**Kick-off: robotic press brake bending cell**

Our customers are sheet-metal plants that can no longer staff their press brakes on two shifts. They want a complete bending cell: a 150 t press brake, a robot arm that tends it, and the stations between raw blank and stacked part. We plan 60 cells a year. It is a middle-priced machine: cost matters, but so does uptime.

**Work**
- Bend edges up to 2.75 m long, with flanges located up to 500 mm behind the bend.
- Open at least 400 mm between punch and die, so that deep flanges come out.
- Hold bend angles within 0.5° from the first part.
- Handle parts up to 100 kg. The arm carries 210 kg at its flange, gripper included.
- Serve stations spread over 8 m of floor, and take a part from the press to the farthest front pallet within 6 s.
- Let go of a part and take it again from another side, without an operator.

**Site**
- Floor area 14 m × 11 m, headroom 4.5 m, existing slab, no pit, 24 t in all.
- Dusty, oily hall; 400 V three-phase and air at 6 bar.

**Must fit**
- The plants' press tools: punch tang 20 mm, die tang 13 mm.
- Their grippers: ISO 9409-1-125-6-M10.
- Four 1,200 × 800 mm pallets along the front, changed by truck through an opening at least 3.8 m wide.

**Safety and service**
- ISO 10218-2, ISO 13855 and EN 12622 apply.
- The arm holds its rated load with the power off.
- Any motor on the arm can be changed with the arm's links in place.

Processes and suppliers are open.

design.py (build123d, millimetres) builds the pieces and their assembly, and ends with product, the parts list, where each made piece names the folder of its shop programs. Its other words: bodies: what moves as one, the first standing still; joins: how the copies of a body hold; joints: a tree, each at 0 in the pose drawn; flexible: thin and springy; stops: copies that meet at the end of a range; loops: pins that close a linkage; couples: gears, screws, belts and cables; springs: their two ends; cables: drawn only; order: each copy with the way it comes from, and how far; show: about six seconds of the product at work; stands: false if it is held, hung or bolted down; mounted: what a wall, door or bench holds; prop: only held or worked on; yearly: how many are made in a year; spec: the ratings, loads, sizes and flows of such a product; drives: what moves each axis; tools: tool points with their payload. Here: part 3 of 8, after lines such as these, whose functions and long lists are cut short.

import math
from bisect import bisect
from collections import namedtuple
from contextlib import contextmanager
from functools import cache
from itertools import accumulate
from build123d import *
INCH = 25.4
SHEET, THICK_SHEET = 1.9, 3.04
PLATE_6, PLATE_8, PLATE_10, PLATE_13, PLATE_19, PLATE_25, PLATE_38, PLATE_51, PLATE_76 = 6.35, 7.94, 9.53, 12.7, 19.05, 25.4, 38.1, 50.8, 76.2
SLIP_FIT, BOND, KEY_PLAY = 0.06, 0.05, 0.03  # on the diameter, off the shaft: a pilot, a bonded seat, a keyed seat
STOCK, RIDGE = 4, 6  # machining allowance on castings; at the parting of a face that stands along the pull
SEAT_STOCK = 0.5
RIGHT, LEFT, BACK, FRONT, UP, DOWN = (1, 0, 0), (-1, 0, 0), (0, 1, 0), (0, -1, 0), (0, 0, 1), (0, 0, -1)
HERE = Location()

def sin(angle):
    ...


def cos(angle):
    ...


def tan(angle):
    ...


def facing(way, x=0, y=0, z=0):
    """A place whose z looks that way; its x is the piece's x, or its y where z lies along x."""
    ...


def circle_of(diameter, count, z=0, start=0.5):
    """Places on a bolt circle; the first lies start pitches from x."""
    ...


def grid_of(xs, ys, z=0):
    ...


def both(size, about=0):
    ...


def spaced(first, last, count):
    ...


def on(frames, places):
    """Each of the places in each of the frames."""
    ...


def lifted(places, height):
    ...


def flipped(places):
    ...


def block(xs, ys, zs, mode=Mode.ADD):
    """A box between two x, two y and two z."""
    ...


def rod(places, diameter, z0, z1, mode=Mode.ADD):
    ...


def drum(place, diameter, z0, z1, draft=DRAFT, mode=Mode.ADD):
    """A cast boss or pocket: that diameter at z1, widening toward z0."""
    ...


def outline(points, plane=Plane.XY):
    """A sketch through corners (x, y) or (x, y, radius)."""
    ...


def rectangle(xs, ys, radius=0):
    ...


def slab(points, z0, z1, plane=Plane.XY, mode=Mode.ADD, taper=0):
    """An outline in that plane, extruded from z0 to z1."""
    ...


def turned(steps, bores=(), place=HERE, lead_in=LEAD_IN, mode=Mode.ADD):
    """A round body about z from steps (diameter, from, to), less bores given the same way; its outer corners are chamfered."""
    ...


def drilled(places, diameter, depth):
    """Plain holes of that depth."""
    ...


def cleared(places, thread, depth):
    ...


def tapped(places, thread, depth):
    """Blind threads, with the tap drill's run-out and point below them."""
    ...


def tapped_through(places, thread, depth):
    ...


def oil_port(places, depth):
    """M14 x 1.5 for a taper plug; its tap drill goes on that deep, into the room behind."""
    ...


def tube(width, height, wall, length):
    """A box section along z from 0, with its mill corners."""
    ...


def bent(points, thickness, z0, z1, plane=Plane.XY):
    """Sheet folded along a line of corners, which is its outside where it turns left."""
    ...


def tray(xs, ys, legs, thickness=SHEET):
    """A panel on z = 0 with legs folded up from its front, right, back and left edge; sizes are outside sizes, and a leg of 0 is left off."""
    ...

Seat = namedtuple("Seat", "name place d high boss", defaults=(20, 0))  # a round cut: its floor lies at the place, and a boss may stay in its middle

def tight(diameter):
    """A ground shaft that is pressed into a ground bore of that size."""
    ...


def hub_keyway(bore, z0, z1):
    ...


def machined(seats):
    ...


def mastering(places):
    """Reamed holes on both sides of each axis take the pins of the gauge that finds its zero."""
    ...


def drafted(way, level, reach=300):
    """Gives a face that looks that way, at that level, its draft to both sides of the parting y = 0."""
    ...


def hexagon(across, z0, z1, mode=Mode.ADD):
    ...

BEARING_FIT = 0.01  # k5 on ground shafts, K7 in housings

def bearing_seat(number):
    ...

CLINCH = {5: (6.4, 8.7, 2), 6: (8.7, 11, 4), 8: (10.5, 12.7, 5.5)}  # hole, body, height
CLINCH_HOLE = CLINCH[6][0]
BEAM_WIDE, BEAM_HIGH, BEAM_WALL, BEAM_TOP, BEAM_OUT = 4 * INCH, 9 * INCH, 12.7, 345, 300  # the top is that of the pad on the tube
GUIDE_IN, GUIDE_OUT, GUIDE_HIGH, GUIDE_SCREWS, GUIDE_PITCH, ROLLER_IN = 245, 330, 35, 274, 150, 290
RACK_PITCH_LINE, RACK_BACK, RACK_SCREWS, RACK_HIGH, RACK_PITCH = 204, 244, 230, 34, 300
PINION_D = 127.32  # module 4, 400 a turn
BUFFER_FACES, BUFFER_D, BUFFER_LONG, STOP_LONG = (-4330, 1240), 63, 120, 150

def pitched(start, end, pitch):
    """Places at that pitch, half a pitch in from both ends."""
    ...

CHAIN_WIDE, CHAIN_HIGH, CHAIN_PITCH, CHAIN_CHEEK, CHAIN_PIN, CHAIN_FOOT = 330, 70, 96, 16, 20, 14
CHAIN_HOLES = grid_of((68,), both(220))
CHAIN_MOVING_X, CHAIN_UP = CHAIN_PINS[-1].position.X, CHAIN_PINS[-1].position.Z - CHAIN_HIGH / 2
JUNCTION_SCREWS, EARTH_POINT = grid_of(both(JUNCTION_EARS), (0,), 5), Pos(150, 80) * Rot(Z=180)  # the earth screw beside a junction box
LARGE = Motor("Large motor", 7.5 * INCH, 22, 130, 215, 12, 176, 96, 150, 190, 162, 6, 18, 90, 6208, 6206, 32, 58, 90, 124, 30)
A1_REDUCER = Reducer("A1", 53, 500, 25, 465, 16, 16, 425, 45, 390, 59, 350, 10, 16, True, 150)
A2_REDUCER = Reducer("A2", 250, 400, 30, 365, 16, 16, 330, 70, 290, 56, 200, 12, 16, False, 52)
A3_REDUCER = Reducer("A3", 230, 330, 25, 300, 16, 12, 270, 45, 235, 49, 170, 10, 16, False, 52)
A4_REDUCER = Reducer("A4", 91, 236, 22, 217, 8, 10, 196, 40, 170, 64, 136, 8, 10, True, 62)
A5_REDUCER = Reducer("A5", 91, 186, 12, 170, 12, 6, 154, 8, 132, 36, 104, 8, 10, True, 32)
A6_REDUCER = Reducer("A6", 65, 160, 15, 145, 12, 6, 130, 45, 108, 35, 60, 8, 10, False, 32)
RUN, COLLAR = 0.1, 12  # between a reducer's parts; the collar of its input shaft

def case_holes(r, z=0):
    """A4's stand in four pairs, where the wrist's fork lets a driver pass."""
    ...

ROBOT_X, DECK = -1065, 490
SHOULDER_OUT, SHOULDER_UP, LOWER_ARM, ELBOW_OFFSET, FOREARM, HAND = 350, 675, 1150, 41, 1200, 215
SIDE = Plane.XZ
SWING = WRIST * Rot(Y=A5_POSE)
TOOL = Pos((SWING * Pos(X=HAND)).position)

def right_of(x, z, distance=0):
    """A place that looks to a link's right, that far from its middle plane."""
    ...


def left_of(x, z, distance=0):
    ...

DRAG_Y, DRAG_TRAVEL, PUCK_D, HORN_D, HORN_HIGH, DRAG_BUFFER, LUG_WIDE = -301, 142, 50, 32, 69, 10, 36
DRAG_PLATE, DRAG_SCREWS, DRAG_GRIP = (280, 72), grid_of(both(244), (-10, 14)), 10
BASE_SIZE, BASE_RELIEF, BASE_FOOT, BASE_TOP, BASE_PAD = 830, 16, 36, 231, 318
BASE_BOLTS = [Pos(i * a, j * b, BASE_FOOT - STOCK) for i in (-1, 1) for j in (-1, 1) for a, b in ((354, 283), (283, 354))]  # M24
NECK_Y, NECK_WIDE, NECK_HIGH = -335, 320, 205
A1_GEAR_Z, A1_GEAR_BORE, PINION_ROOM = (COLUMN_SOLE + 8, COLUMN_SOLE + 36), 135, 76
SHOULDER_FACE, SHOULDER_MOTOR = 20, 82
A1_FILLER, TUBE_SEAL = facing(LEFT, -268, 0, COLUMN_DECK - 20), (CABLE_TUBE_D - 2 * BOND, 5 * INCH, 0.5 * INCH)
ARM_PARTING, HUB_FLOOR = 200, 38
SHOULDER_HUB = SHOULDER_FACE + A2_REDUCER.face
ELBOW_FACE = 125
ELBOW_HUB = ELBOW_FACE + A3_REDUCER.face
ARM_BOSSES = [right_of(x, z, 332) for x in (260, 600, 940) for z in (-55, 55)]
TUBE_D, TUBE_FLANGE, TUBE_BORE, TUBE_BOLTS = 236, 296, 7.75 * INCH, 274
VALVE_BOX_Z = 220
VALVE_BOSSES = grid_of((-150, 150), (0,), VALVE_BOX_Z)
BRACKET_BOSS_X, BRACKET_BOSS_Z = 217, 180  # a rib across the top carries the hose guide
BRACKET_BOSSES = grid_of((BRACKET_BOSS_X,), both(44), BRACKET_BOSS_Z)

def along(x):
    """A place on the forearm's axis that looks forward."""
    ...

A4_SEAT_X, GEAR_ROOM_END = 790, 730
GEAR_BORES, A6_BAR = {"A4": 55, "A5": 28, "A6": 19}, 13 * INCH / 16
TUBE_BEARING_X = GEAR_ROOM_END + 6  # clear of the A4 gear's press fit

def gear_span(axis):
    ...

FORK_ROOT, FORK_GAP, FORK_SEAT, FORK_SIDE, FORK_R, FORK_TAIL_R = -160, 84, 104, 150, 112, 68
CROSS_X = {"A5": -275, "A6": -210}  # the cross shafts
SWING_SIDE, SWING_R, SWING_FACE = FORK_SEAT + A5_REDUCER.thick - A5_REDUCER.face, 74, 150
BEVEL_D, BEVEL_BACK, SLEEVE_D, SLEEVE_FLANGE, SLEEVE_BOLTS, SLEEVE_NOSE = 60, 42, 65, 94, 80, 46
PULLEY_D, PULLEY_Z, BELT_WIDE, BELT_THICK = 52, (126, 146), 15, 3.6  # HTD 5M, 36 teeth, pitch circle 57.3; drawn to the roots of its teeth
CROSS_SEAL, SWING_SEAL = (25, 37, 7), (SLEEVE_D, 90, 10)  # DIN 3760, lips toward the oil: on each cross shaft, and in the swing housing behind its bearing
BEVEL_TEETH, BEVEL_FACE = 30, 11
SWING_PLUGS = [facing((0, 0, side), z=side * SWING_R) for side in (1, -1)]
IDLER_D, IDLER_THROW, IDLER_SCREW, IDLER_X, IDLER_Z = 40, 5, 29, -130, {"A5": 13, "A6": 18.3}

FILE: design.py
@cache
def make_bevel_gear(bore):
    """A mitre gear whose apex is the origin; a tooth stands on x."""
    module, cone = BEVEL_D / BEVEL_TEETH, BEVEL_D / 2 / sin(45)
    toe = 1 - BEVEL_FACE / cone
    on_cone = lambda rise, part=1: ((BEVEL_D / 2 + rise * cos(45)) * part, (BEVEL_D / 2 - rise * sin(45)) * part)  # radius and height, that far over the pitch cone
    involute = lambda rise: (lambda a: math.tan(a) - a)(math.acos(min(cone * cos(20) / (cone + rise), 1)))
    half_gap = lambda rise: ((math.pi * module / 4 + 0.05) / cone + involute(rise) - involute(0)) / sin(45)
    flank = [(rise * module, half_gap(rise * module)) for rise in (-1.25, -0.6, 0, 0.6, 1.2)]
    profile = flank + [(rise, -angle) for rise, angle in flank[::-1]]
    ray = lambda rise, angle: Vector(on_cone(rise)[0] * math.cos(angle), on_cone(rise)[0] * math.sin(angle), on_cone(rise)[1])
    across = lambda distance: Wire.make_polygon([ray(*p) * (distance / ray(*p).dot(Vector(sin(45), 0, cos(45)))) for p in profile])
    gap = Solid.make_loft([across(cone - BEVEL_FACE - 3), across(cone + 2)], ruled=True)
    with BuildPart() as gear:
        front = on_cone(-2 * module, toe)
        revolve(outline([(bore / 2, front[1]), front, on_cone(module, toe), on_cone(module), on_cone(-3 * module), (21, on_cone(-3 * module)[1]), (21, BEVEL_BACK), (bore / 2, BEVEL_BACK)], Plane.XZ), Axis.Z)
        with Locations(*circle_of(0, BEVEL_TEETH)):
            add(gap, mode=Mode.SUBTRACT)
    return gear.part


SLEEVE_END = FORK_SEAT + 14
CROSS_SEAL_Z, SWING_SEAL_Z = SLEEVE_END - 12 - 5 - CROSS_SEAL[2], SWING_SIDE - 18 - 1 - SWING_SEAL[2]


def seal_lead_in(diameter, end, full):
    """A taper on a shaft's end, over which a seal's lip goes on."""
    revolve(outline([(diameter / 2 - 0.8, end), (diameter / 2 + 1, end), (diameter / 2 + 1, full), (diameter / 2, full)], Plane.XZ), Axis.Z, mode=Mode.SUBTRACT)


@cache
def make_bevel_sleeve():
    with BuildPart() as sleeve:
        turned([(SLEEVE_D + BEARING_FIT, SLEEVE_NOSE, FORK_SEAT), (SLEEVE_FLANGE, FORK_SEAT, FORK_SEAT + 8), (56, FORK_SEAT + 8, SLEEVE_END)],
               [(bearing_seat(6004), SLEEVE_NOSE, SLEEVE_NOSE + 12), (32, SLEEVE_NOSE + 12, CROSS_SEAL_Z), (CROSS_SEAL[1], CROSS_SEAL_Z, SLEEVE_END - 12), (bearing_seat(6004), SLEEVE_END - 12, SLEEVE_END)])
        seal_lead_in(SLEEVE_D + BEARING_FIT, SLEEVE_NOSE, SLEEVE_NOSE + 3)
        cleared(circle_of(SLEEVE_BOLTS, 4, FORK_SEAT + 8), 6, 8)
    return sleeve.part


@cache
def make_cross_shaft():
    with BuildPart() as shaft:
        turned([(tight(18), 22, BEVEL_BACK), (20 + BEARING_FIT, BEVEL_BACK, SLEEVE_NOSE + 12), (CROSS_SEAL[0], SLEEVE_NOSE + 12, SLEEVE_END - 12), (20 + BEARING_FIT, SLEEVE_END - 12, PULLEY_Z[0]), (tight(18), *PULLEY_Z)])
        seal_lead_in(CROSS_SEAL[0], SLEEVE_END - 12, SLEEVE_END - 15)
    return shaft.part


@cache
def make_pulley():
    low, high = PULLEY_Z
    with BuildPart() as pulley:
        turned([(PULLEY_D + 6, low, low + 2), (PULLEY_D, low + 2, high)], [(18, low, high)])
    return pulley.part


@cache
def make_idler():
    """Turned about its screw, it tensions the belt, and its rim keeps the belt on the pulleys."""
    low, high = (z - FORK_SEAT for z in PULLEY_Z)
    with BuildPart() as idler:  # roller and eccentric as one piece
        rod(HERE, 20, 0, low)
        turned([(IDLER_D, low, high - 2), (IDLER_D + 6, high - 2, high)], place=Pos(X=IDLER_THROW))
        cleared(Pos(Z=high), 8, high)
        drilled(Pos(Z=high), 14, high - IDLER_SCREW)
    return idler.part


@cache
def make_belt(axis):
    """Round both pulleys, with its back on the idler."""
    wheels, idler = (Vector(0, 0), Vector(CROSS_X[axis], 0)), Vector(IDLER_X + IDLER_THROW, IDLER_Z[axis])
    reach = PULLEY_D / 2 + BELT_THICK + IDLER_D / 2
    normals = [(idler - wheel).normalized().rotate(Axis.Z, way * math.degrees(math.acos(reach / (idler - wheel).length))) for wheel, way in zip(wheels, (-1, 1))]
    with BuildPart() as belt:
        with BuildSketch(Plane.XY.offset(PULLEY_Z[0] + 2.5)):
            for radius, mode in ((PULLEY_D / 2 + BELT_THICK, Mode.ADD), (PULLEY_D / 2, Mode.SUBTRACT)):
                on_idler = [idler - normal * (reach - radius) for normal in normals]
                with BuildLine():
                    for wheel, normal, end, way in zip(wheels, normals, on_idler, (1, -1)):
                        ThreePointArc(wheel - Vector(0, radius), wheel + Vector(way * radius, 0), wheel + normal * radius)
                        Line(wheel + normal * radius, end)
                    ThreePointArc(on_idler[0], idler - Vector(0, reach - radius), on_idler[1])
                    Line(*(wheel - Vector(0, radius) for wheel in wheels))
                make_face(mode=mode)
        extrude(amount=BELT_WIDE)
    return belt.part


A6_SEAT = along(SWING_FACE)

SWING_SEATS = [
    Seat("A5 carrier seat", left_of(0, 0, SWING_SIDE), 190), Seat("right face", right_of(0, 0, SWING_SIDE), 190), Seat("bearing seat", right_of(0, 0, SWING_SIDE - 18), bearing_seat(6013)),
    Seat("seal seat", right_of(0, 0, SWING_SEAL_Z), SWING_SEAL[1]),
    Seat("A6 reducer face", A6_SEAT, 200), Seat("A6 reducer pilot", A6_SEAT * Pos(Z=-A6_REDUCER.depth - 2), A6_REDUCER.pilot, 60)]


@cache
def swing_housing_skin():
    with BuildPart() as skin:
        for side in (-1, 1):
            drum(right_of(0, 0), 2 * SWING_R - 6, 0, side * (SWING_SIDE + STOCK))
        revolve(outline([(0, 0), (0, 66), (60, 68, 40), (105, 80, 20), (SWING_FACE + RIDGE, 80), (SWING_FACE + RIDGE, 0)]), Axis.X)
        drafted(RIGHT, SWING_FACE + RIDGE)
    return skin.part


@cache
def swing_housing_rooms():
    with BuildPart() as room:
        rod(right_of(0, 0), 92, -50, SWING_SEAL_Z - 7)
        rod(right_of(0, 0), SWING_SEAL[1] - 2 * STOCK, 0, SWING_SIDE + 50)
        rod(along(0), 92, 0, SWING_FACE)
        rod(A6_SEAT, A6_REDUCER.pilot - 2 * STOCK, -A6_REDUCER.depth + 2, 50)
    return [room.part]


@cache
def make_swing_housing():
    with BuildPart() as housing:
        add(swing_housing_skin())
        add(swing_housing_rooms(), mode=Mode.SUBTRACT)
        machined(SWING_SEATS)
        tapped(on(left_of(0, 0, SWING_SIDE), circle_of(A5_REDUCER.out, A5_REDUCER.out_count)), 10, 20.5)
        tapped(on(A6_SEAT, circle_of(A6_REDUCER.bolts, A6_REDUCER.count)), 6, 17)
        oil_port(SWING_PLUGS, 34)
        mastering(Pos(0, 58, SWING_R - 2))
    return housing.part


FLANGE_D, FLANGE_BOLTS, FLANGE_PILOT, FLANGE_RECESS = 160, 125, 80, 16  # ISO 9409-1-125-6-M10
FLANGE_DOWEL, CARRIER_DOWEL = Pos(X=FLANGE_BOLTS / 2), Pos(X=-46)
FLANGE_BACK = SWING_FACE + A6_REDUCER.face - HAND


@cache
def make_tool_flange():
    """Its face is z = 0."""
    with BuildPart() as plate:
        turned([(118, FLANGE_BACK - 4, -20), (FLANGE_D, -20, 0)], [(A6_REDUCER.carrier, FLANGE_BACK - 4, FLANGE_BACK), (40, FLANGE_BACK, -FLANGE_RECESS), (FLANGE_PILOT, -FLANGE_RECESS, 0)])
        cleared(circle_of(A6_REDUCER.out, A6_REDUCER.out_count, -FLANGE_RECESS), 10, -FLANGE_BACK)
        tapped_through(circle_of(FLANGE_BOLTS, 6), 10, 20)
        drilled(FLANGE_DOWEL, 10, 14)
        drilled(CARRIER_DOWEL * facing(DOWN, z=FLANGE_BACK), 6, 10)
        mastering(facing(LEFT, -FLANGE_D / 2, 0, -10))
    return plate.part


# The reducers' input shafts: what stands out behind, what stands out in front, and the bores
A2_SLEEVE, A3_SLEEVE = 7 - SHOULDER_FACE - SHOULDER_MOTOR, 7 - 2 * ELBOW_FACE
A1_SEAT_Z, A4_SEAT_Z = [z - BASE_TOP for z in A1_GEAR_Z], [x - A4_SEAT_X for x in gear_span("A4")]
A1_SEAL_Z, A4_BEARING_Z = 1 - A1_REDUCER.depth + TUBE_SEAL[2], TUBE_BEARING_X - A4_SEAT_X
A5_PULLEY_Z = [FORK_SEAT + A5_REDUCER.thick - z for z in PULLEY_Z[::-1]]
INPUT_ENDS = {
    "A1": ((), ((144, A1_REDUCER.face - 2, A1_SEAT_Z[0]), (tight(A1_GEAR_BORE), *A1_SEAT_Z)), ((TUBE_SEAL[1], 1 - A1_REDUCER.depth, A1_SEAL_Z), (110, A1_SEAL_Z, A1_SEAT_Z[1]))),
    "A2": (((48, A2_SLEEVE, 1 - A2_REDUCER.depth),), (), ((LARGE.end, A2_SLEEVE, A2_SLEEVE + 53),)),
    "A3": (((48, A3_SLEEVE, A3_SLEEVE + 58), (40, A3_SLEEVE + 58, 1 - A3_REDUCER.depth)), (), ((LARGE.end, A3_SLEEVE, A3_SLEEVE + 53),)),
    "A4": (((tight(GEAR_BORES["A4"]), *A4_SEAT_Z), (60, A4_SEAT_Z[1], 1 - A4_REDUCER.depth)), (), ((42.5, A4_SEAT_Z[0], A4_BEARING_Z), (bearing_seat(6806), A4_BEARING_Z, A4_BEARING_Z + 7), (38, A4_BEARING_Z + 7, A4_REDUCER.face - 2))),
    "A5": (((tight(18), *A5_PULLEY_Z), (26, A5_PULLEY_Z[1], 1 - A5_REDUCER.depth)), (), ()),
    "A6": (((tight(18), 22 - SWING_FACE, BEVEL_BACK - SWING_FACE), (28, BEVEL_BACK - SWING_FACE, 1 - A6_REDUCER.depth)), (), ())}


# ---------------------------------------------------------------- carriage: its origin is the arm's, on the plate
CARRIAGE_X, CARRIAGE_WIDE = (-715, 485), 930
UNDER_DECK = DECK - PLATE_38 - BEAM_TOP
SUPPORT_X, SUPPORT_LONG = (-600, 320), 150
SUPPORTS = [Pos(x, 0, BEAM_TOP - DECK) * Rot(Z=turn) for x in SUPPORT_X for turn in (0, 180)]
SUPPORT_SCREWS = flipped(grid_of(both(190), (355, 405), UNDER_DECK - 20))
TRACK_TRAVEL = (BUFFER_FACES[0] - ROBOT_X - SUPPORT_X[0] + SUPPORT_LONG / 2, BUFFER_FACES[1] - ROBOT_X - SUPPORT_X[1] - SUPPORT_LONG / 2)
GEARBOX = Pos(-560, RACK_PITCH_LINE - PINION_D / 2)
GEARBOX_SCREWS, GEARBOX_PILOT, GEARBOX_SHAFT, GEARBOX_RATIO = grid_of(both(190), both(190), 15), 150, 55, 16
TRACK_MOTOR = facing(RIGHT, -130, 0, 115)
BRACKET_X, BRACKET_Y = -640, (-CHAIN_WIDE / 2, 15)
BRACKET_SCREWS = grid_of((BRACKET_X + 55,), (-130, -20), PLATE_6)
BRACKET_ANCHORS = on(Pos(CHAIN_MOVING_X - ROBOT_X, 0, CHAIN_UP - DECK), CHAIN_HOLES)
CARRIAGE_EARTH = Pos(-450, -440)
LIMIT_SWITCH, SWITCH_SCREWS = facing(DOWN, -235, -RACK_SCREWS, -PLATE_38), grid_of(both(60), (0,), 6)
DUCT_X, DUCT_Y, DUCT_DEEP = (380, 880), (-190, -40), 110
DUCT_SCREWS = flipped(grid_of((405, 460), both(80, sum(DUCT_Y) / 2), -PLATE_38 - SHEET))


@cache
def make_carriage_plate():
    with BuildPart() as plate:
        slab(rectangle(CARRIAGE_X, both(CARRIAGE_WIDE), 12), -PLATE_38, 0)
        drilled(GEARBOX, GEARBOX_PILOT + 4, PLATE_38)
        drilled(HERE, 500, PLATE_38)
        tapped_through(lifted(BASE_BOLTS, STOCK - BASE_FOOT), 24, PLATE_38)
        tapped(lifted(on(SUPPORTS, SUPPORT_SCREWS), -20), 16, 24)
        tapped_through(on(GEARBOX, lifted(GEARBOX_SCREWS, -15)), 12, PLATE_38)
        tapped(lifted(BRACKET_SCREWS, -PLATE_6), 10, 22)
        tapped(lifted(DUCT_SCREWS, -SHEET), 8, 17)
        tapped(CARRIAGE_EARTH, 8, 16)
        tapped(on(LIMIT_SWITCH, lifted(SWITCH_SCREWS, -6)), 6, 13)
    return plate.part


@cache
def make_roller_support():
    """Three pairs of cam rollers in one block: over, beside and under the guideway. A pair is rated 80 kN and carries 19, or 30 at most."""
    with BuildPart() as support:
        block(both(SUPPORT_LONG), (GUIDE_OUT + 0.1, 425), (-64, UNDER_DECK))
        block(both(SUPPORT_LONG), (ROLLER_IN, GUIDE_OUT + 1), (GUIDE_HIGH + 0.05, UNDER_DECK))
        block(both(230), (GUIDE_OUT + 5, 425), (UNDER_DECK - 20, UNDER_DECK))
        rod([facing(BACK, x, 0, -31.05) for x in both(76)], 62, GUIDE_OUT - 26, GUIDE_OUT + 1)
        for z in (-20, UNDER_DECK - 42):
            rod(facing(BACK, z=z), 52, 420, 445)
        cleared(SUPPORT_SCREWS, 16, 20)
    return support.part


@cache
def make_limit_switch():
    with BuildPart() as switch:
        block(both(76), both(28), (0, 6))
        block(both(40), both(28), (0, 84))
        cleared(SWITCH_SCREWS, 6, 6)
    return switch.part


@cache
def make_gearbox_case():
    with BuildPart() as case:
        slab(rectangle(both(220), both(220), 15), 0, 15)
        slab(rectangle(both(156), both(156), 25), 0, 205)
        rod(HERE, GEARBOX_PILOT, -80, 0)
        rod(TRACK_MOTOR, 150, 0, 70)
        slab(rectangle(both(LARGE.square), both(LARGE.square), 12), 0, 22, Plane(TRACK_MOTOR))
        cleared(GEARBOX_SCREWS, 12, 15)
        rod(HERE, GEARBOX_SHAFT + RUN, -80, 160, Mode.SUBTRACT)
        rod(HERE, 90 + RUN, -40 - RUN, 20 + RUN, Mode.SUBTRACT)
        rod(TRACK_MOTOR, LARGE.pilot, 0, 5, Mode.SUBTRACT)
        rod(TRACK_MOTOR, 48 + RUN, 0, 130, Mode.SUBTRACT)
        rod(TRACK_MOTOR, 70 + RUN, 30 - RUN, 50 + RUN, Mode.SUBTRACT)
        rod(on(TRACK_MOTOR, circle_of(LARGE.bolts, 4)), 12, 0, 22, Mode.SUBTRACT)
    return case.part


@cache
def make_gearbox_input():
    with BuildPart() as shaft:
        turned([(48, 6, 30), (70, 30, 50), (48, 50, 101)], [(LARGE.end, 6, LARGE.stub + 2)])
        hub_keyway(LARGE.end, 6, LARGE.stub + 2)
    return shaft.part


PINION_Z, PINION_BORE = (BEAM_TOP - DECK + 1, BEAM_TOP - DECK + RACK_HIGH), 50  # its shrink fit holds 2300 N m against the drive's 760


@cache
def make_gearbox_output():
    with BuildPart() as shaft:
        turned([(PINION_BORE + 0.08, *PINION_Z), (GEARBOX_SHAFT, PINION_Z[1], -40), (90, -40, 20), (GEARBOX_SHAFT, 20, 159)])
    return shaft.part


@cache
def make_chain_bracket():
    top = CHAIN_UP - DECK
    with BuildPart() as bracket:
        bent([(BRACKET_X + 85, PLATE_6), (BRACKET_X, PLATE_6), (BRACKET_X, top), (CHAIN_MOVING_X - ROBOT_X + 42, top)], PLATE_6, *both(CHAIN_WIDE), SIDE)
        block((BRACKET_X - 30, 0), (BRACKET_Y[1], CHAIN_WIDE), (0, top), Mode.SUBTRACT)
        cleared(BRACKET_SCREWS, 10, PLATE_6)
        tapped_through(BRACKET_ANCHORS, 6, PLATE_6)
    return bracket.part


@cache
def make_cable_duct():
    with BuildPart() as duct:
        tray(DUCT_X, [-y for y in DUCT_Y], (DUCT_DEEP, DUCT_DEEP, DUCT_DEEP, 0))
        cleared(on(DUCT.inverse(), DUCT_SCREWS), 8, SHEET)
    return duct.part


DUCT = facing(DOWN, z=-PLATE_38)

# ---------------------------------------------------------------- boxes on the arm
PANEL_Y, PANEL_WIDE, PANEL_Z, HOOD_Y, LID_FOOT = -440, 540, (70, 440), -695, (-335, -275)
DRAG = Pos(0, DRAG_Y, NECK_HIGH + THICK_SHEET)
LID_SCREWS = on(DRAG, DRAG_SCREWS)
HOOD_SCREWS = [facing((side, 0, 0), side * (PANEL_WIDE / 2 + SHEET), PANEL_Y + 30, z) for side in (-1, 1) for z in (120, 300)]
PLUGS = [facing(FRONT, x, PANEL_Y, 160) for x in (-170, -50, 70)]
PLUG_SCREWS = grid_of(both(65), both(110), 6)  # a bulkhead housing of size 32 B
BOARD = facing(FRONT, 120, PANEL_Y - 10, 330)
BOARD_PORT = BOARD * Pos(-115, 0, -10)
LINK_SOCKET, RESOLVER_SOCKETS = (-57, 35), [(x, -36) for x in spaced(-55, 42.5, 6)]  # pin 1 of each
BOARD_SIZE, BOARD_THICK, BOARD_HOLES = (140, 90), 1.6, grid_of(both(130), both(80))


@cache
def make_connector_box():
    half = PANEL_WIDE / 2
    with BuildPart() as box:
        bent([(-half, LID_FOOT[1] - 10), (-half, PANEL_Y), (half, PANEL_Y), (half, LID_FOOT[1] - 10)], THICK_SHEET, *PANEL_Z)
        slab([(PANEL_Y + 40, PANEL_Z[1]), (LID_FOOT[1] - 10, 250), (0, 250), (0, PANEL_Z[1])], *both(PANEL_WIDE), Plane.YZ, Mode.SUBTRACT)
        drilled(lifted(HOOD_SCREWS, -SHEET), CLINCH_HOLE, THICK_SHEET)
        for plug in PLUGS:
            slab(rectangle(both(71), both(82), 4), -THICK_SHEET, 0, Plane(plug), Mode.SUBTRACT)
            drilled(on(plug, lifted(PLUG_SCREWS, -6)), CLINCH[5][0], THICK_SHEET)
        tapped_through(on(BOARD, lifted(BOARD_HOLES, -10)), 3, THICK_SHEET)
        drilled(BOARD_PORT, 40, THICK_SHEET)
    return box.part


@cache
def make_connector_lid():
    with BuildPart() as lid:
        bent([(DRAG_Y + DRAG_PLATE[1] / 2, NECK_HIGH + THICK_SHEET), (LID_FOOT[0] - 6, NECK_HIGH + THICK_SHEET), (PANEL_Y + 10, PANEL_Z[1] - 10)], THICK_SHEET, *both(PANEL_WIDE - 2 * THICK_SHEET), Plane.YZ)
        cleared(LID_SCREWS, 12, THICK_SHEET)
    return lid.part


HOOD = facing(BACK, 0, HOOD_Y, 0)


@cache
def make_connector_hood():
    """Its back is z = 0; its y points down."""
    deep = PANEL_Y - HOOD_Y
    with BuildPart() as hood:
        tray(both(PANEL_WIDE + 2 * SHEET), (-PANEL_Z[1] - 5, -PANEL_Z[0] + 5), (deep + 20, deep + 48, 40, deep + 48))
        cleared(on(HOOD.inverse(), HOOD_SCREWS), 6, SHEET)
    return hood.part


@cache
def make_heavy_plug():
    with BuildPart() as plug:
        block(both(90), both(124), (0, 6))
        slab(rectangle(both(82), both(94), 6), 6, 95)
        rod(facing(FRONT, z=60), 36, 40, 70)
        cleared(PLUG_SCREWS, 5, 6)
    return plug.part


@cache
def make_spacer(thread, length, across):
    """Its tapped end is z = 0."""
    with BuildPart() as spacer:
        hexagon(across, -length, 0)
        rod(HERE, thread, -length - 1.5 * thread, -length)
        drilled(HERE, thread, 2 * thread)
    return spacer.part


@cache
def make_resolver_board():
    with BuildPart() as board:
        slab(rectangle(both(BOARD_SIZE[0]), both(BOARD_SIZE[1])), 0, BOARD_THICK)
        drilled(lifted(BOARD_HOLES, BOARD_THICK), 3.2, BOARD_THICK)
    return board.part


Casing = namedtuple("Casing", "xs wide high ports")  # a floor with low sides, and a lid that is screwed to them
ARM_BOX, VALVE_BOX = Casing((165, 1045), 240, 235, ((70, 55), (-20, 150))), Casing((-370, 180), 210, 105, ((0, 52),))
ARM_BOX_AT, VALVE_BOX_AT = right_of(0, 0, 332), Pos(Z=VALVE_BOX_Z)
HOSE_D, PORT_D = 56, 66


def casing_screws(c):
    return [facing((0, side, 0), x, side * c.wide / 2, 24) for side in (-1, 1) for x in (c.xs[0] + 60, c.xs[1] - 60)]


def casing_ports(c):
    return [facing((side, 0, 0), x, y, z) for side, x in zip((-1, 1), c.xs) for y, z in c.ports]


def casing_lid_at(c):
    return facing(DOWN, z=c.high)


@cache
def make_casing_floor(c):
    with BuildPart() as floor:
        tray((c.xs[0] + 4, c.xs[1] - 4), both(c.wide - 2 * SHEET), (40, 0, 40, 0), THICK_SHEET)
        drilled(lifted(casing_screws(c), -SHEET), CLINCH_HOLE, THICK_SHEET)
        if c is ARM_BOX:
            cleared(on(ARM_BOX_AT.inverse(), lifted(ARM_BOSSES, THICK_SHEET)), 8, THICK_SHEET)
        else:
            cleared(on(VALVE_BOX_AT.inverse(), lifted(VALVE_BOSSES, THICK_SHEET)), 10, THICK_SHEET)
            drilled(lifted(BOX_NUTS, THICK_SHEET), CLINCH[5][0], THICK_SHEET)
            drilled(BOX_EARTH, CLINCH[8][0], THICK_SHEET)
    return floor.part


@cache
def make_casing_lid(c):
    with BuildPart() as lid:
        deep = c is ARM_BOX  # its fourth side is welded in
        tray(c.xs, (SHEET * deep - c.wide / 2, c.wide / 2), (c.high * (not deep), c.high, c.high, c.high))
        cleared(on(casing_lid_at(c).inverse(), casing_screws(c)), 6, SHEET)
        drilled(on(casing_lid_at(c).inverse(), casing_ports(c)), PORT_D, SHEET)
    return lid.part


@cache
def make_arm_box_side():
    with BuildPart() as side:
        slab(rectangle(ARM_BOX.xs, (0, ARM_BOX.high), 4), -ARM_BOX.wide / 2, SHEET - ARM_BOX.wide / 2, SIDE)
        cleared(casing_screws(ARM_BOX), 6, SHEET)
    return side.part


VALVE_SCREWS = grid_of(both(200, -5), both(80), 10)
MOTOR_TERMINALS, TERMINAL_SCREWS, BOX_EARTH = Pos(X=-265), grid_of((0,), both(160), 10), Pos(-175, -65, THICK_SHEET) * Rot(Z=90)
BOX_NUTS = lifted(VALVE_SCREWS + on(MOTOR_TERMINALS, TERMINAL_SCREWS), -10)


@cache
def make_motor_terminals():
    """Keyed plugs for the four motors' power in one shrouded half, and for their resolvers in the other."""
    with BuildPart() as terminals:
        block(both(90), both(176), (0, 10))
        for ys in ((-70, -6), (6, 70)):
            slab(rectangle(both(90), ys, 5), 10, 70)
        cleared(TERMINAL_SCREWS, 5, 10)
    return terminals.part


@cache
def make_valve_terminal():
    with BuildPart() as terminal:
        block(both(220, -5), both(100), (0, 10))
        for x in spaced(-80, 70, 7):
            block(both(21, x), both(100), (10, 78))
        cleared(VALVE_SCREWS, 5, 10)
    return terminal.part


HOSE_CLAMP_X, HOSE_CLAMP_WIDE = 690, 40


@cache
def make_hose_clamp():
    """A band round the forearm, on which the hose rubs when A4 winds it round."""
    # Its two shells and their screws are drawn as one
    with BuildPart() as clamp:
        rod(HERE, TUBE_D + 16, 0, HOSE_CLAMP_WIDE)
        drilled(Pos(Z=HOSE_CLAMP_WIDE), TUBE_D, HOSE_CLAMP_WIDE)
    return clamp.part


# Return unit: the hose slides through a guide on the arm housing, and nothing holds it from there to the swivel on A6. What A4 and A5 draw out of the elbow's loop squeezes a spring
# on the hose, between a collar and the guide; a second collar before the guide keeps it preloaded. Spring and collars bend with the hose, so they stand with it under the cables
Coil = namedtuple("Coil", "wire mean coils free stroke")
RETURN_SPRING, HOSE_COLLAR = Coil(5, 66, 36, 1000, 650), (HOSE_D + 22, 30)  # fitted, the spring is 880 long
GUIDE_LEAN, GUIDE_BUSH, GUIDE_RIM, GUIDE_ENDS = 20, 70, 46, (-PLATE_6 - 12, 16)
GUIDE_BEND, GUIDE_Y, GUIDE_UP = Pos(250, 0, BRACKET_BOSS_Z) * Rot(Y=GUIDE_LEAN), -120, 92
HOSE_GUIDE = GUIDE_BEND * facing(RIGHT, 0, GUIDE_Y, GUIDE_UP)


@cache
def make_hose_guide():
    """A steel bracket with a polyamide bush, on whose flange the spring bears."""
    low, corner, edges, (back, front) = 42, GUIDE_BEND.position, (40, -145), GUIDE_ENDS
    top = (GUIDE_BEND * Pos(Z=low)).position
    left, right = both(2 * GUIDE_RIM, GUIDE_Y)[::-1]
    with BuildPart() as guide:  # the two are drawn as one
        bent([(BRACKET_BOSS_X - 20, corner.Z), (corner.X, corner.Z), (top.X, top.Z)], PLATE_6, *(-y for y in edges), SIDE)
        slab([(left, low), (left, GUIDE_UP + GUIDE_RIM, GUIDE_RIM - 1), (right, GUIDE_UP + GUIDE_RIM, GUIDE_RIM - 1), (right, GUIDE_UP - 25, 30), (edges[1], low)], -PLATE_6, 0, Plane(GUIDE_BEND * facing(RIGHT)))
        turned([(GUIDE_BUSH + 12, back, -PLATE_6), (GUIDE_BUSH, -PLATE_6, front)], place=HOSE_GUIDE, lead_in=1)
        turned([(HOSE_D + 4, back, front)], place=HOSE_GUIDE, lead_in=0, mode=Mode.SUBTRACT)
        cleared(lifted(BRACKET_BOSSES, PLATE_6), 8, PLATE_6)
    return guide.part


HOLDER_EYES = [facing(RIGHT, 0, 168, z) for z in (132, 198)]


@cache
def make_hose_holder():
    with BuildPart() as holder:
        block(both(44), both(36), (0, 8))
        slab([(10, 0), (18, 0), (18, 40), (140, 165), (128, 172), (10, 48)], *both(24), Plane.YZ)
        rod(HOLDER_EYES, HOSE_D + 22, *both(24))
        rod(HOLDER_EYES, HOSE_D + 4, *both(24), Mode.SUBTRACT)
        cleared(Pos(Z=8), 10, 8)
    return holder.part


HUB_SPACERS = grid_of((0,), both(80))
HUB_FLOORS = {"Shoulder": (right_of(0, 0, SHOULDER_HUB + HUB_FLOOR + STOCK), 276), "Elbow": (right_of(LOWER_ARM, 0, ELBOW_HUB + HUB_FLOOR + STOCK), 204)}


@cache
def make_hub_cover(diameter):
    with BuildPart() as cover:
        rod(HERE, diameter, 0, SHEET)
        cleared(lifted(HUB_SPACERS, SHEET), 6, SHEET)
    return cover.part


# ---------------------------------------------------------------- gripper and blank: z = 0 is the tool flange's face
DIE_TOP, BLANK_THICK, BLANK_X, BLANK_Y = 1400, 2, (-760, -10), (-470, 30)
CHANGER_D, CHANGER_ROBOT, CHANGER_TOOL = 160, 48, 42
GRIPPER_Z, GRIPPER_X, GRIPPER_Y = CHANGER_ROBOT + CHANGER_TOOL, (-270, 270), (-80, 180)
CUP_HIGH = DIE_TOP - TOOL.position.Z - GRIPPER_Z - PLATE_10
CUPS, STEM_OUT = grid_of((-235, -125, 125, 235), (0, 150), GRIPPER_Z + PLATE_10), 22  # each holds 110 N, and the blank asks 21 of it
CHANGER_SCREWS = circle_of(FLANGE_BOLTS, 6)
EJECTOR = facing(DOWN, -150, -45, GRIPPER_Z)
EJECTOR_SCREWS = grid_of(both(70), (0,), 8)
PARK_PIN, PARK_HOLE, PARK_PINS, PARK_BLOCK = 12, 12.3, 44, (80, 2 * INCH, INCH)
PARK_SCREWS = flipped(grid_of((0,), both(26, GRIPPER_Y[1] - INCH), GRIPPER_Z))
# The hose ends on a ring round the changer's head, which hands air and signals over to it. A torque arm ties the ring to the swing housing, so A6 turns without the hose
SWIVEL_D, SWIVEL_NECK, SWIVEL_Z, TORQUE_ARM = 186, 150, (4, 34), (56, 4.76)  # the arm's width and thickness
SWIVEL = SWING * along(HAND)
SWIVEL_SOCKET, SOCKET_LONG = Pos(-128, 0, -6) * Rot(Y=-140), 50
SWIVEL_HOLES = [facing(RIGHT, SWIVEL_D / 2, y, sum(SWIVEL_Z) / 2) for y in both(30)]
TORQUE_ARM_Z = SWING_FACE + A6_REDUCER.thick - HAND
TORQUE_ARM_SCREWS = [case_holes(A6_REDUCER, TORQUE_ARM_Z + TORQUE_ARM[1])[k] for k in (0, -1)]


@cache
def make_changer_head():
    with BuildPart() as head:
        turned([(FLANGE_PILOT - KEY_PLAY, -5, 0), (CHANGER_D, 0, SWIVEL_Z[0]), (SWIVEL_NECK, *SWIVEL_Z), (CHANGER_D, SWIVEL_Z[1], CHANGER_ROBOT), (70, CHANGER_ROBOT, CHANGER_ROBOT + 26)])
        cleared(lifted(CHANGER_SCREWS, CHANGER_ROBOT), 10, CHANGER_ROBOT)
        drilled(lifted(CHANGER_SCREWS, CHANGER_ROBOT), 18, 17)
        rod(FLANGE_DOWEL, 10.05, 0, 12, Mode.SUBTRACT)
    return head.part


@cache
def make_swivel_ring():
    low, high = SWIVEL_Z[0] + RUN, SWIVEL_Z[1] - RUN
    with BuildPart() as ring:
        turned([(SWIVEL_D, low, high)], [(SWIVEL_NECK + RUN, low, high)])
        block((SWIVEL_D / 2 - 10, SWIVEL_D / 2), both(TORQUE_ARM[0]), (low, high))
        slab([(-84, high), (-100, high), (-116, 17), (-148, 17), (-148, -4), (-104, -26), (-84, low)], *both(50), SIDE)
        rod(SWIVEL_SOCKET, HOSE_D + 14, 0, SOCKET_LONG)
        rod(SWIVEL_SOCKET, HOSE_D, 15, SOCKET_LONG, Mode.SUBTRACT)
        drilled(SWIVEL_HOLES, 6, 13)
    return ring.part


@cache
def make_torque_arm():
    wide, thick = TORQUE_ARM
    with BuildPart() as arm:
        bent([(A6_REDUCER.pilot / 2 - 8, TORQUE_ARM_Z), (SWIVEL_D / 2 + thick, TORQUE_ARM_Z), (SWIVEL_D / 2 + thick, SWIVEL_Z[1] - 2)], thick, *both(wide), SIDE)
        rod(HERE, A6_REDUCER.pilot + 1, TORQUE_ARM_Z, TORQUE_ARM_Z + thick, Mode.SUBTRACT)
        cleared(TORQUE_ARM_SCREWS + lifted(SWIVEL_HOLES, thick), 6, thick)
    return arm.part


@cache
def make_changer_plate():
    with BuildPart() as plate:
        turned([(CHANGER_D, 0, CHANGER_TOOL)], [(70, 0, 28)])
        drilled(lifted(CHANGER_SCREWS, CHANGER_TOOL), 10, 20)
    return plate.part


@cache
def make_gripper_plate():
    with BuildPart() as plate:
        slab(rectangle(GRIPPER_X, GRIPPER_Y, 20), GRIPPER_Z, GRIPPER_Z + PLATE_10)
        cleared(lifted(CHANGER_SCREWS, GRIPPER_Z + PLATE_10), 10, PLATE_10)
        cleared(CUPS, 16, PLATE_10)
        cleared(PARK_SCREWS, 8, PLATE_10)
        tapped_through(on(EJECTOR, lifted(EJECTOR_SCREWS, -8)), 6, PLATE_10)
    return plate.part


@cache
def make_parking_block():
    with BuildPart() as lug:
        block(both(PARK_BLOCK[0]), (GRIPPER_Y[1] - PARK_BLOCK[1], GRIPPER_Y[1]), (GRIPPER_Z + PLATE_10, GRIPPER_Z + PLATE_10 + PARK_BLOCK[2]))
        drilled([facing(BACK, x, GRIPPER_Y[1], GRIPPER_Z + PLATE_10 + PARK_BLOCK[2] / 2) for x in both(PARK_PINS)], PARK_HOLE, PARK_BLOCK[1])
        tapped_through(lifted(PARK_SCREWS, -PLATE_10), 8, PARK_BLOCK[2])
    return lug.part


@cache
def make_suction_cup(diameter, high, through):
    """A bellows cup on a hollow sprung stem, M16, that passes through its holder; the hose is pushed into the stem's end."""
    rim, end = diameter / 2, -through - STEM_OUT
    with BuildPart() as cup:
        revolve(outline([(3, end), (8, end), (8, 0), (12, 0), (12, 10), (9, 10), (9, high - 44), (rim * 0.6, high - 42), (rim, high - 32), (rim * 0.75, high - 24), (rim, high - 16), (rim * 0.8, high - 9),
                         (rim, high - 2), (rim, high), (rim - 5, high), (3, high - 8)], Plane.XZ), Axis.Z)
    return cup.part


@cache
def make_ejector():
    with BuildPart() as ejector:
        block(both(86), both(44), (0, 8))
        block(both(54), both(44), (8, 70))
        cleared(EJECTOR_SCREWS, 6, 8)
    return ejector.part


@cache
def make_blank():
    with BuildPart() as blank:
        block(BLANK_X, BLANK_Y, (0, BLANK_THICK))
    return blank.part


# ---------------------------------------------------------------- press brake: the bend line is the x axis, at DIE_TOP
BEND_LENGTH, PLATE_LONG, STROKE, OPEN_HEIGHT, BEND_DEPTH = 3100, 2998, 450, 840, 8  # beams are as long as the cutting table allows
# The ram's guides are ISO 12090 size 45. A shim under each block is ground to measure from the next stock plate, 5 to 12 thick, with the ram hung plumb and the punch on the middle of the V
GUIDE_PAD, GUIDE_SHIM, RAM_GUIDE_HIGH = 1.25 * INCH - SEAT_STOCK, 7.5, 60
FRAME_X, FRAME_BACK, FRAME_Z, FRAME_NOSE = 1400, 1425, (1000, 3990), PLATE_76 / 2 + GUIDE_PAD + GUIDE_SHIM + RAM_GUIDE_HIGH
# Frame and foot are spliced by a double-V butt, welded through and ground flush, which sees 50 MPa: the cutting table is too short for one plate
SPLICE_ROOT, SPLICE_BEVEL = 4, 30
# Each frame hooks over its cylinder, whose 750 kN bear on a pad about its own axis with 82 MPa. The hook's root is one ground round, which sees 138 MPa
HOOK_Z, HOOK_PAD, HOOK_RADIUS, HOOK_ROOT_Y = 3470, 120, 200, 100
HOOK_ROOT = facing(RIGHT, 0, HOOK_ROOT_Y, HOOK_Z - math.sqrt(HOOK_RADIUS ** 2 - (HOOK_ROOT_Y - HOOK_PAD / 2) ** 2))
HANGER_LEG, HANGER_LONG, HANGER_HOLES = 4 * INCH, 110, 62  # an angle holds the cylinder up against the pad, and carries the ram's weight
HANGER_HOOK_SCREWS = [facing(RIGHT, PLATE_76 / 2 + PLATE_19, y, HOOK_Z + HANGER_HOLES) for y in both(56)]
HANGER_CAP_SCREWS = grid_of((PLATE_76 / 2 + HANGER_HOLES,), both(56), HOOK_Z + PLATE_19)
FRAME_IN, FRAME_OUT = both(PLATE_76, FRAME_X)
BEAM_FACE = PLATE_76 / 2
THROAT, THROAT_Z = 400, (1100, 1850)
TABLE_Z, CHEEK_TOP, CHEEK_Y = (250, 1230), 1130, -BEAM_FACE - PLATE_51
RAM_Z, RAM_SHOULDER = (1720, 3100), 2240
RAM_NECK, RAM_ROOT = 1050, 200  # half the width between the cylinders, and the round from there into each shoulder
UPPER_CLAMP_Z, LOWER_CLAMP_Z = TABLE_Z[1] + OPEN_HEIGHT - STROKE, 1300
APRON_Y, APRON_Z = -440, (130, 560)
SIDES = (1, -1)
CLAMP_SCREWS_X = spaced(-1400, 1400, 8)
BEAM_BOLTS = [facing(FRONT, x, CHEEK_Y, z) for x, z in ((0, 965), (0, 477), (-1180, 965), (1180, 965), (1385, 850))]
RAIL_Z, RAIL_X, RAIL_PITCH = 1040, (-1500, 2160), 105
RAIL_SCREWS, RAIL_OWN_SCREWS = ([facing(FRONT, k * RAIL_PITCH, CHEEK_Y - 16, RAIL_Z) for k in row] for row in (range(-14, 15), range(15, 21)))
WING_SCREWS = [facing(FRONT, x, CHEEK_Y - SHEET, z) for x in (1390, 1470) for z in (650, 770)]
WING_HOLES = [facing(FRONT, x, CHEEK_Y - SHEET, z) for x, z in ((1585, 990), (1950, 990), (2125, 935), (1755, 650), (2125, 650))]
STUB_SCREWS = [facing(FRONT, x, CHEEK_Y - SHEET, 700) for x in (-1460, -1350)]
TROUGH_LONG, TROUGHS = 1330, grid_of((-644, 688), (0,))
TROUGH_SCREWS = [facing(FRONT, x, CHEEK_Y - SHEET, 600) for x in both(900)]
HAT_SCREWS = [facing(FRONT, x, CHEEK_Y - SHEET, 852) for x in (-150, 315, 780)]
APRON_SCREWS = [facing(FRONT, side * FRAME_X, APRON_Y, z) for side in SIDES for z in (200, 440)]
WALL_Y = 750
GUIDE_RAIL_Z, GUIDE_BLOCKS_Z, GUIDE_FACE = (1880, 2720), (1965, 2160), FRAME_NOSE - RAM_GUIDE_HIGH
RAIL_SEAT_Z, RAIL_SEAT_RISE = (THROAT_Z[1], GUIDE_RAIL_Z[1] + 30), 4
GUIDE_RAIL_SCREWS = [facing(FRONT, 0, FRAME_NOSE - 24, z) for z in pitched(*GUIDE_RAIL_Z, 52.5)]
WALL_SCREWS = [facing(RIGHT, PLATE_76 / 2 + SHEET, WALL_Y + 35, z) for z in (250, 850, 1400, 2100)]
SCALE_X, SCALE_Y, SCALE_Z = 1485, (160, 184), (1880, 2580)
SCALE_SCREWS = [facing(FRONT, 0, SCALE_Y[0], z) for z in (SCALE_Z[0] + 20, SCALE_Z[1] - 20)]

# Bought ball screw axes: z is the travel, y = 0 the mounting face, and the motor lies at -z. Their screws stand on squares of AXIS_HOLES
AXIS_WIDE, AXIS_HIGH, AXIS_FOOT, AXIS_SLIDE, AXIS_HOLES, AXIS_PLATE, AXIS_MOTOR = 80, 60, 12, 22, 106, 130, 160
AXIS_STACK = AXIS_HIGH + AXIS_SLIDE
LinearAxis = namedtuple("LinearAxis", "long stations ends")  # ends: between which the middle of the slide runs

GAUGE_DEPTH, GAUGE_SIDEWAYS, GAUGE_HEIGHT = LinearAxis(800, (40, 400, 560), (125, 725)), LinearAxis(2180, (40, 560, 1090, 1620, 2140), (105, 2075)), LinearAxis(640, (30, 30 + AXIS_HOLES), (360, 560))
DEPTH_AT, HEIGHT_AT = 700, 410
GAUGE_Z, GAUGE_TUBE, FINGER_LONG = 1000, (3 * INCH, 6 * INCH, 5 * INCH / 16), 200
GAUGE_FRONT = BLANK_Y[1] + 1 + FINGER_LONG + 2 * AXIS_STACK
GAUGE_Y = GAUGE_FRONT + GAUGE_TUBE[0] / 2
GAUGE_HALF = FRAME_IN - AXIS_STACK - PLATE_13
DEPTH_AXES = [Plane((side * FRAME_IN, GAUGE_Y + DEPTH_AT, GAUGE_Z), x_dir=(0, 0, side), z_dir=FRONT).location for side in SIDES]
SIDEWAYS_AXIS = Plane((GAUGE_SIDEWAYS.long / 2, GAUGE_FRONT, GAUGE_Z), x_dir=DOWN, z_dir=LEFT).location  # both fingers share it, and go together to any tool
FINGERS_X = (170, -400)
HEIGHT_AXES = [Plane((x, GAUGE_FRONT - AXIS_STACK, GAUGE_Z - AXIS_HOLES / 2 - GAUGE_HEIGHT.stations[0]), x_dir=LEFT, z_dir=UP).location for x in FINGERS_X]


def axis_screws(a):
    return [facing(BACK, x, AXIS_FOOT, z) for x in both(AXIS_HOLES) for z in a.stations]


SLIDE_HOLES = [facing(BACK, x, AXIS_STACK, z) for x in both(AXIS_HOLES) for z in both(AXIS_HOLES)]


@cache
def make_axis_body(a):
    with BuildPart() as axis:
        block(both(AXIS_PLATE), (0, AXIS_FOOT), (0, a.long))
        block(both(AXIS_WIDE), (0, AXIS_HIGH - 0.05), (0, a.long))
        slot = (a.ends[0] - AXIS_PLATE / 2, a.ends[1] + AXIS_PLATE / 2)
        block(both(30), (20, AXIS_HIGH), slot, Mode.SUBTRACT)
        block(both(50), (20, 40), slot, Mode.SUBTRACT)
        slab(rectangle(both(70), (4, 74), 8), -AXIS_MOTOR, 0)
        if a is GAUGE_SIDEWAYS:
            slab(rectangle(both(70), (4, 74), 8), a.long, a.long + AXIS_MOTOR)
        cleared(axis_screws(a), 8, AXIS_FOOT)
    return axis.part


@cache
def make_axis_slide():
    with BuildPart() as slide:
        block(both(AXIS_PLATE), (AXIS_HIGH, AXIS_STACK), both(AXIS_PLATE))
        block(both(29.9), (30, AXIS_HIGH), both(AXIS_PLATE))
        block(both(49.9), (20.05, 39.95), both(AXIS_PLATE))
        drilled(SLIDE_HOLES, 8, AXIS_SLIDE)
    return slide.part


def splice_bevels(way):
    """On the plate that lies above the splice (1) or below it (-1)."""
    rise = way * (PLATE_76 - SPLICE_ROOT) / 2 * tan(SPLICE_BEVEL)
    for side in SIDES:
        slab([(side * SPLICE_ROOT / 2, FRAME_Z[0]), (side * PLATE_76 / 2, FRAME_Z[0]), (side * PLATE_76 / 2, FRAME_Z[0] + rise)], -FRAME_BACK, 0, SIDE, Mode.SUBTRACT)


def frame_holes(way):
    """The threads above or below the splice. Both faces are tapped alike, so one piece serves both sides."""
    here = lambda z: (z - FRAME_Z[0]) * way > 0
    spots = [place.position for place in (*WALL_SCREWS, *on(DEPTH_AXES[0], axis_screws(GAUGE_DEPTH)))]
    tapped([facing((side, 0, 0), side * PLATE_76 / 2, p.Y, p.Z) for side in SIDES for p in spots if here(p.Z)], 8, 21)
    tapped(rear_hinge_holes(filter(here, REAR_HINGES_Z)), 6, 12)


def side_frame_plate(stock=0):
    """Lies about x = 0, with that much stock on the rail's seat, on the hook's pad and on its root's diameter."""
    (low, high), tip, relief = FRAME_Z, -HOOK_PAD / 2, FRAME_NOSE + RAIL_SEAT_RISE
    with BuildPart() as plate:
        slab([(BEAM_FACE, low), (FRAME_BACK, low), (FRAME_BACK, high - 730), (FRAME_BACK - 585, high), (tip + 120, high), (tip, high - 120), (tip, HOOK_Z - stock),
              (HOOK_ROOT_Y, HOOK_Z - stock), (relief, HOOK_ROOT.position.Z), (relief, RAIL_SEAT_Z[1] + 2 * RAIL_SEAT_RISE), (FRAME_NOSE - stock, RAIL_SEAT_Z[1] - 2 * stock),
              (FRAME_NOSE - stock, THROAT_Z[1]), (THROAT, THROAT_Z[1], 110), (THROAT, THROAT_Z[0], 110), (BEAM_FACE, THROAT_Z[0])], *both(PLATE_76), Plane.YZ)
        rod(HOOK_ROOT * Rot(Z=180), 2 * HOOK_RADIUS - stock, *both(PLATE_76), Mode.SUBTRACT)
        drilled(TANK_COVERS[0], TANK_OPENING, PLATE_76)
    return plate.part


@cache
def make_side_frame():
    with BuildPart() as frame:
        add(side_frame_plate())
        splice_bevels(1)
        tapped(on(TANK_COVERS, lifted(TANK_COVER_SCREWS, -10)), 10, 19)
        tapped(lifted(GUIDE_RAIL_SCREWS, -24), 12, 29)
        tapped(on([HERE, Rot(Z=180)], lifted(HANGER_HOOK_SCREWS, -PLATE_19)), 16, 25)
        frame_holes(1)
    return frame.part


def frame_foot_plate():
    with BuildPart() as plate:
        slab([(APRON_Y + SHEET, APRON_Z[0] + 10), (-150, APRON_Z[0] + 10, 20), (-150, 0), (2000, 0), (2000, 140), (FRAME_BACK, 140, 20), (FRAME_BACK, FRAME_Z[0]), (BEAM_FACE, FRAME_Z[0]), (BEAM_FACE, TABLE_Z[0] - 10), (BEAM_FACE - 20, TABLE_Z[0] - 10),
              (BEAM_FACE - 20, TABLE_Z[0]), (-250, TABLE_Z[0]), (-330, 500), (APRON_Y + SHEET, 500)], *both(PLATE_76), Plane.YZ)
    return plate.part


@cache
def make_frame_foot():
    with BuildPart() as foot:
        add(frame_foot_plate())
        splice_bevels(-1)
        tapped(on(Pos(X=-FRAME_X), lifted(APRON_SCREWS[:2], -SHEET)), 8, 17)
        frame_holes(-1)
    return foot.part


def lower_beam_plate(stock=0):
    """With that much stock on the die clamp's seat."""
    with BuildPart() as plate:
        slab(rectangle(both(PLATE_LONG), (TABLE_Z[0], TABLE_Z[1] + stock)), *both(PLATE_76), SIDE)
    return plate.part


@cache
def make_lower_beam():
    with BuildPart() as beam:
        add(lower_beam_plate())
        tapped(grid_of(CLAMP_SCREWS_X, (0,), TABLE_Z[1]), 12, 28)
        tapped(lifted(BEAM_BOLTS, -PLATE_51), 20, 34)
    return beam.part


@cache
def make_front_plate():
    with BuildPart() as plate:
        slab(rectangle(both(PLATE_LONG), (TABLE_Z[0], CHEEK_TOP)), BEAM_FACE, -CHEEK_Y, SIDE)
        cleared(BEAM_BOLTS, 20, PLATE_51)
        tapped(lifted(RAIL_SCREWS, -16), 8, 17)
        tapped(lifted(WING_SCREWS + STUB_SCREWS + on(TROUGHS, TROUGH_SCREWS) + HAT_SCREWS, -SHEET), 8, 17)
    return plate.part


TIE_TUBE, TANK_TUBE = (10 * INCH, 10 * INCH, 12.7), (16 * INCH, 12 * INCH, 12.7)
# The tank holds 240 l, to 3630: 105 over the prefill valves and 2.8 m over the pump
TIE_Y, TANK_Y, TANK_Z = FRAME_BACK - 4 * INCH - TIE_TUBE[0] / 2, 750, 3545
FRAME_TIE, TANK = facing(RIGHT, -FRAME_IN, TIE_Y, 500), facing(RIGHT, -FRAME_IN, TANK_Y, TANK_Z)
TIE_TOP, (TANK_FLOOR, TANK_ROOF) = FRAME_TIE.position.Z + TIE_TUBE[1] / 2, both(TANK_TUBE[1], TANK_Z)
PRESS_TERMINALS, PUMP = Pos(900, TIE_Y, TIE_TOP), Pos(-600, TIE_Y, TIE_TOP)
PUMP_SCREWS, PUMP_SUCTION, PUMP_RETURN = grid_of(both(740), both(160), 16), Pos(200, 0, 300), Pos(295, 0, 300)
STUB_D, STUB_WALL, STUB_LONG, RETURN_D, VALVE_X, PREFILL_Z = 4 * INCH, 6.35, 80, 1.75 * INCH, -102, HOOK_Z + 55
PREFILL_STUBS = [facing(FRONT, side * (FRAME_X + VALVE_X), TANK_Y - TANK_TUBE[0] / 2, PREFILL_Z) for side in SIDES]
SUCTION_STUB, RETURN_STUB, TANK_DRAIN = (facing(DOWN, x, TANK_Y + 110, TANK_FLOOR) for x in (-400, 400, 0))
STUB_HOLES = [HERE, *circle_of(60, 6)]  # seven of 25 pass a cylinder's 300 l/min at 1.5 m/s, and the pump's 80 at 0.4
TANK_OPENING, TANK_COVERS, TANK_COVER_SCREWS = 200, [facing((side, 0, 0), side * PLATE_76 / 2, TANK_Y, TANK_Z) for side in SIDES], circle_of(240, 6, 10)
LEVEL_GLASS, LEVEL_BOLTS = facing(BACK, -700, TANK_Y + TANK_TUBE[0] / 2, TANK_Z + 45), grid_of((0,), both(127), 24)
BREATHER, BREATHER_SCREWS = Pos(-700, TANK_Y, TANK_ROOF), circle_of(92, 4, 6)


@cache
def make_frame_tie():
    with BuildPart() as tie:
        tube(*TIE_TUBE, 2 * FRAME_IN)
        tapped_through(on(FRAME_TIE.inverse() * PRESS_TERMINALS, [*lifted(JUNCTION_SCREWS, -5), EARTH_POINT]), 8, TIE_TUBE[2])
        tapped_through(on(FRAME_TIE.inverse() * PUMP, lifted(PUMP_SCREWS, -16)), 12, TIE_TUBE[2])
    return tie.part


@cache
def make_oil_tank():
    """The top tie; the side frames close its ends."""
    own, wall = TANK.inverse(), TANK_TUBE[2]
    with BuildPart() as tank:
        tube(*TANK_TUBE, 2 * FRAME_IN)
        drilled(on(own, [*on([*PREFILL_STUBS, SUCTION_STUB], STUB_HOLES), *on(BREATHER, circle_of(34, 3)), RETURN_STUB]), 25, wall)
        tapped_through(on(own * BREATHER, lifted(BREATHER_SCREWS, -6)), 8, wall)
        tapped_through(on(own * LEVEL_GLASS, lifted(LEVEL_BOLTS, -24)), 12, wall)
        tapped_through(own * TANK_DRAIN, 14, wall)
    return tank.part


@cache
def make_hose_stub(diameter):
    with BuildPart() as stub:
        turned([(diameter, 0, STUB_LONG)], [(diameter - 2 * STUB_WALL, 0, STUB_LONG)], lead_in=0)
    return stub.part


@cache
def make_tank_cover():
    with BuildPart() as cover:
        turned([(270, 0, 10), (TANK_OPENING, 10, 18)], lead_in=2)
        cleared(TANK_COVER_SCREWS, 10, 10)
    return cover.part


@cache
def make_level_glass():
    with BuildPart() as glass:
        slab(rectangle(both(36), both(162), 17), 0, 24)
        cleared(LEVEL_BOLTS, 12, 24)
    return glass.part


@cache
def make_breather():
    with BuildPart() as breather:
        turned([(112, 0, 6), (72, 6, 60), (76, 60, 120)], lead_in=1)
        cleared(BREATHER_SCREWS, 8, 6)
    return breather.part


@cache
def make_pump_set():
    with BuildPart() as pump:
        block(both(790), both(200), (0, 16))
        block((-250, 120), both(200), (16, 80))
        rod(facing(RIGHT, z=185), 300, -330, 130)
        rod(facing(RIGHT, z=185), 170, 130, 330)
        block((170, 280), both(80), (16, 150))
        rod(PUMP_SUCTION, STUB_D, -110, 0)
        rod(PUMP_RETURN, RETURN_D, -110, 0)
        cleared(PUMP_SCREWS, 12, 16)
    return pump.part


GUARD_SCREWS = [facing(RIGHT, PLATE_LONG / 2 + PLATE_51 + 14, 0, z) for z in (1900, 2000)]
HEAD_SCREWS = [facing(BACK, SCALE_X, BEAM_FACE + 10, z) for z in (1945, 2015)]
BOLT_NOTCH, SHOE_SPAN = (56, 50), 248  # room for the head of the rod's bolt; between the shoe's screws


def ram_plate(stock=0):
    """With that much stock on the punch clamp's seat."""
    half, (inner, outer) = PLATE_LONG / 2, both(BOLT_NOTCH[0], FRAME_X)
    right = [(half, RAM_Z[0] - stock), (half, RAM_SHOULDER), (outer, RAM_SHOULDER), (outer, RAM_SHOULDER - BOLT_NOTCH[1], 20), (inner, RAM_SHOULDER - BOLT_NOTCH[1], 20), (inner, RAM_SHOULDER),
             (RAM_NECK, RAM_SHOULDER, RAM_ROOT), (RAM_NECK, RAM_Z[1])]
    with BuildPart() as plate:
        slab(right + [(-x, *rest) for x, *rest in right[::-1]], *both(PLATE_76), SIDE)
    return plate.part


@cache
def make_ram():
    with BuildPart() as ram:
        add(ram_plate())
        tapped(flipped(grid_of(CLAMP_SCREWS_X, (0,), RAM_Z[0])), 12, 38)
        tapped([facing(BACK, side * SCALE_X, BEAM_FACE, p.position.Z) for side in SIDES for p in HEAD_SCREWS], 6, 12)
        tapped(grid_of(both(2 * FRAME_X - SHOE_SPAN), (0,), RAM_SHOULDER), 16, 31)
    return ram.part


BLOCK_HOLES = (both(100), both(80))
BLOCK_SCREWS = [facing(BACK, x, GUIDE_FACE + 15, z) for x in BLOCK_HOLES[0] for z in BLOCK_HOLES[1]]


@cache
def make_ram_end():
    with BuildPart() as end:
        block((PLATE_LONG / 2, PLATE_LONG / 2 + PLATE_51), both(PLATE_76), (RAM_Z[0] + 2, RAM_SHOULDER))
        tapped(lifted(GUARD_SCREWS, -14), 10, 24)
        tapped(Pos(FRAME_X + SHOE_SPAN / 2, 0, RAM_SHOULDER), 16, 31)
    return end.part


@cache
def make_guide_pad():
    with BuildPart() as pad:
        block(both(5 * INCH), (BEAM_FACE, GUIDE_FACE - GUIDE_SHIM), (GUIDE_BLOCKS_Z[0] - 65, GUIDE_BLOCKS_Z[1] + 65))
        tapped_through(on([Pos(Z=z) for z in GUIDE_BLOCKS_Z], lifted(BLOCK_SCREWS, -15 - GUIDE_SHIM)), 12, GUIDE_FACE - BEAM_FACE)
    return pad.part


@cache
def make_guide_shim(thick=GUIDE_SHIM):
    with BuildPart() as shim:
        slab(rectangle(both(5 * INCH), both(110), 4), 0, thick)
        cleared(grid_of(*BLOCK_HOLES, thick), 12, thick)
    return shim.part


@cache
def make_guide_rail():
    """Size 45."""
    with BuildPart() as rail:
        block(both(45), (FRAME_NOSE - 38, FRAME_NOSE), GUIDE_RAIL_Z)
        for x in both(45):
            block(both(10, x), both(10, FRAME_NOSE - 20), GUIDE_RAIL_Z, Mode.SUBTRACT)
        cleared(lifted(GUIDE_RAIL_SCREWS, 14), 12, 38)
        drilled(lifted(GUIDE_RAIL_SCREWS, 14), 20, 14)
    return rail.part
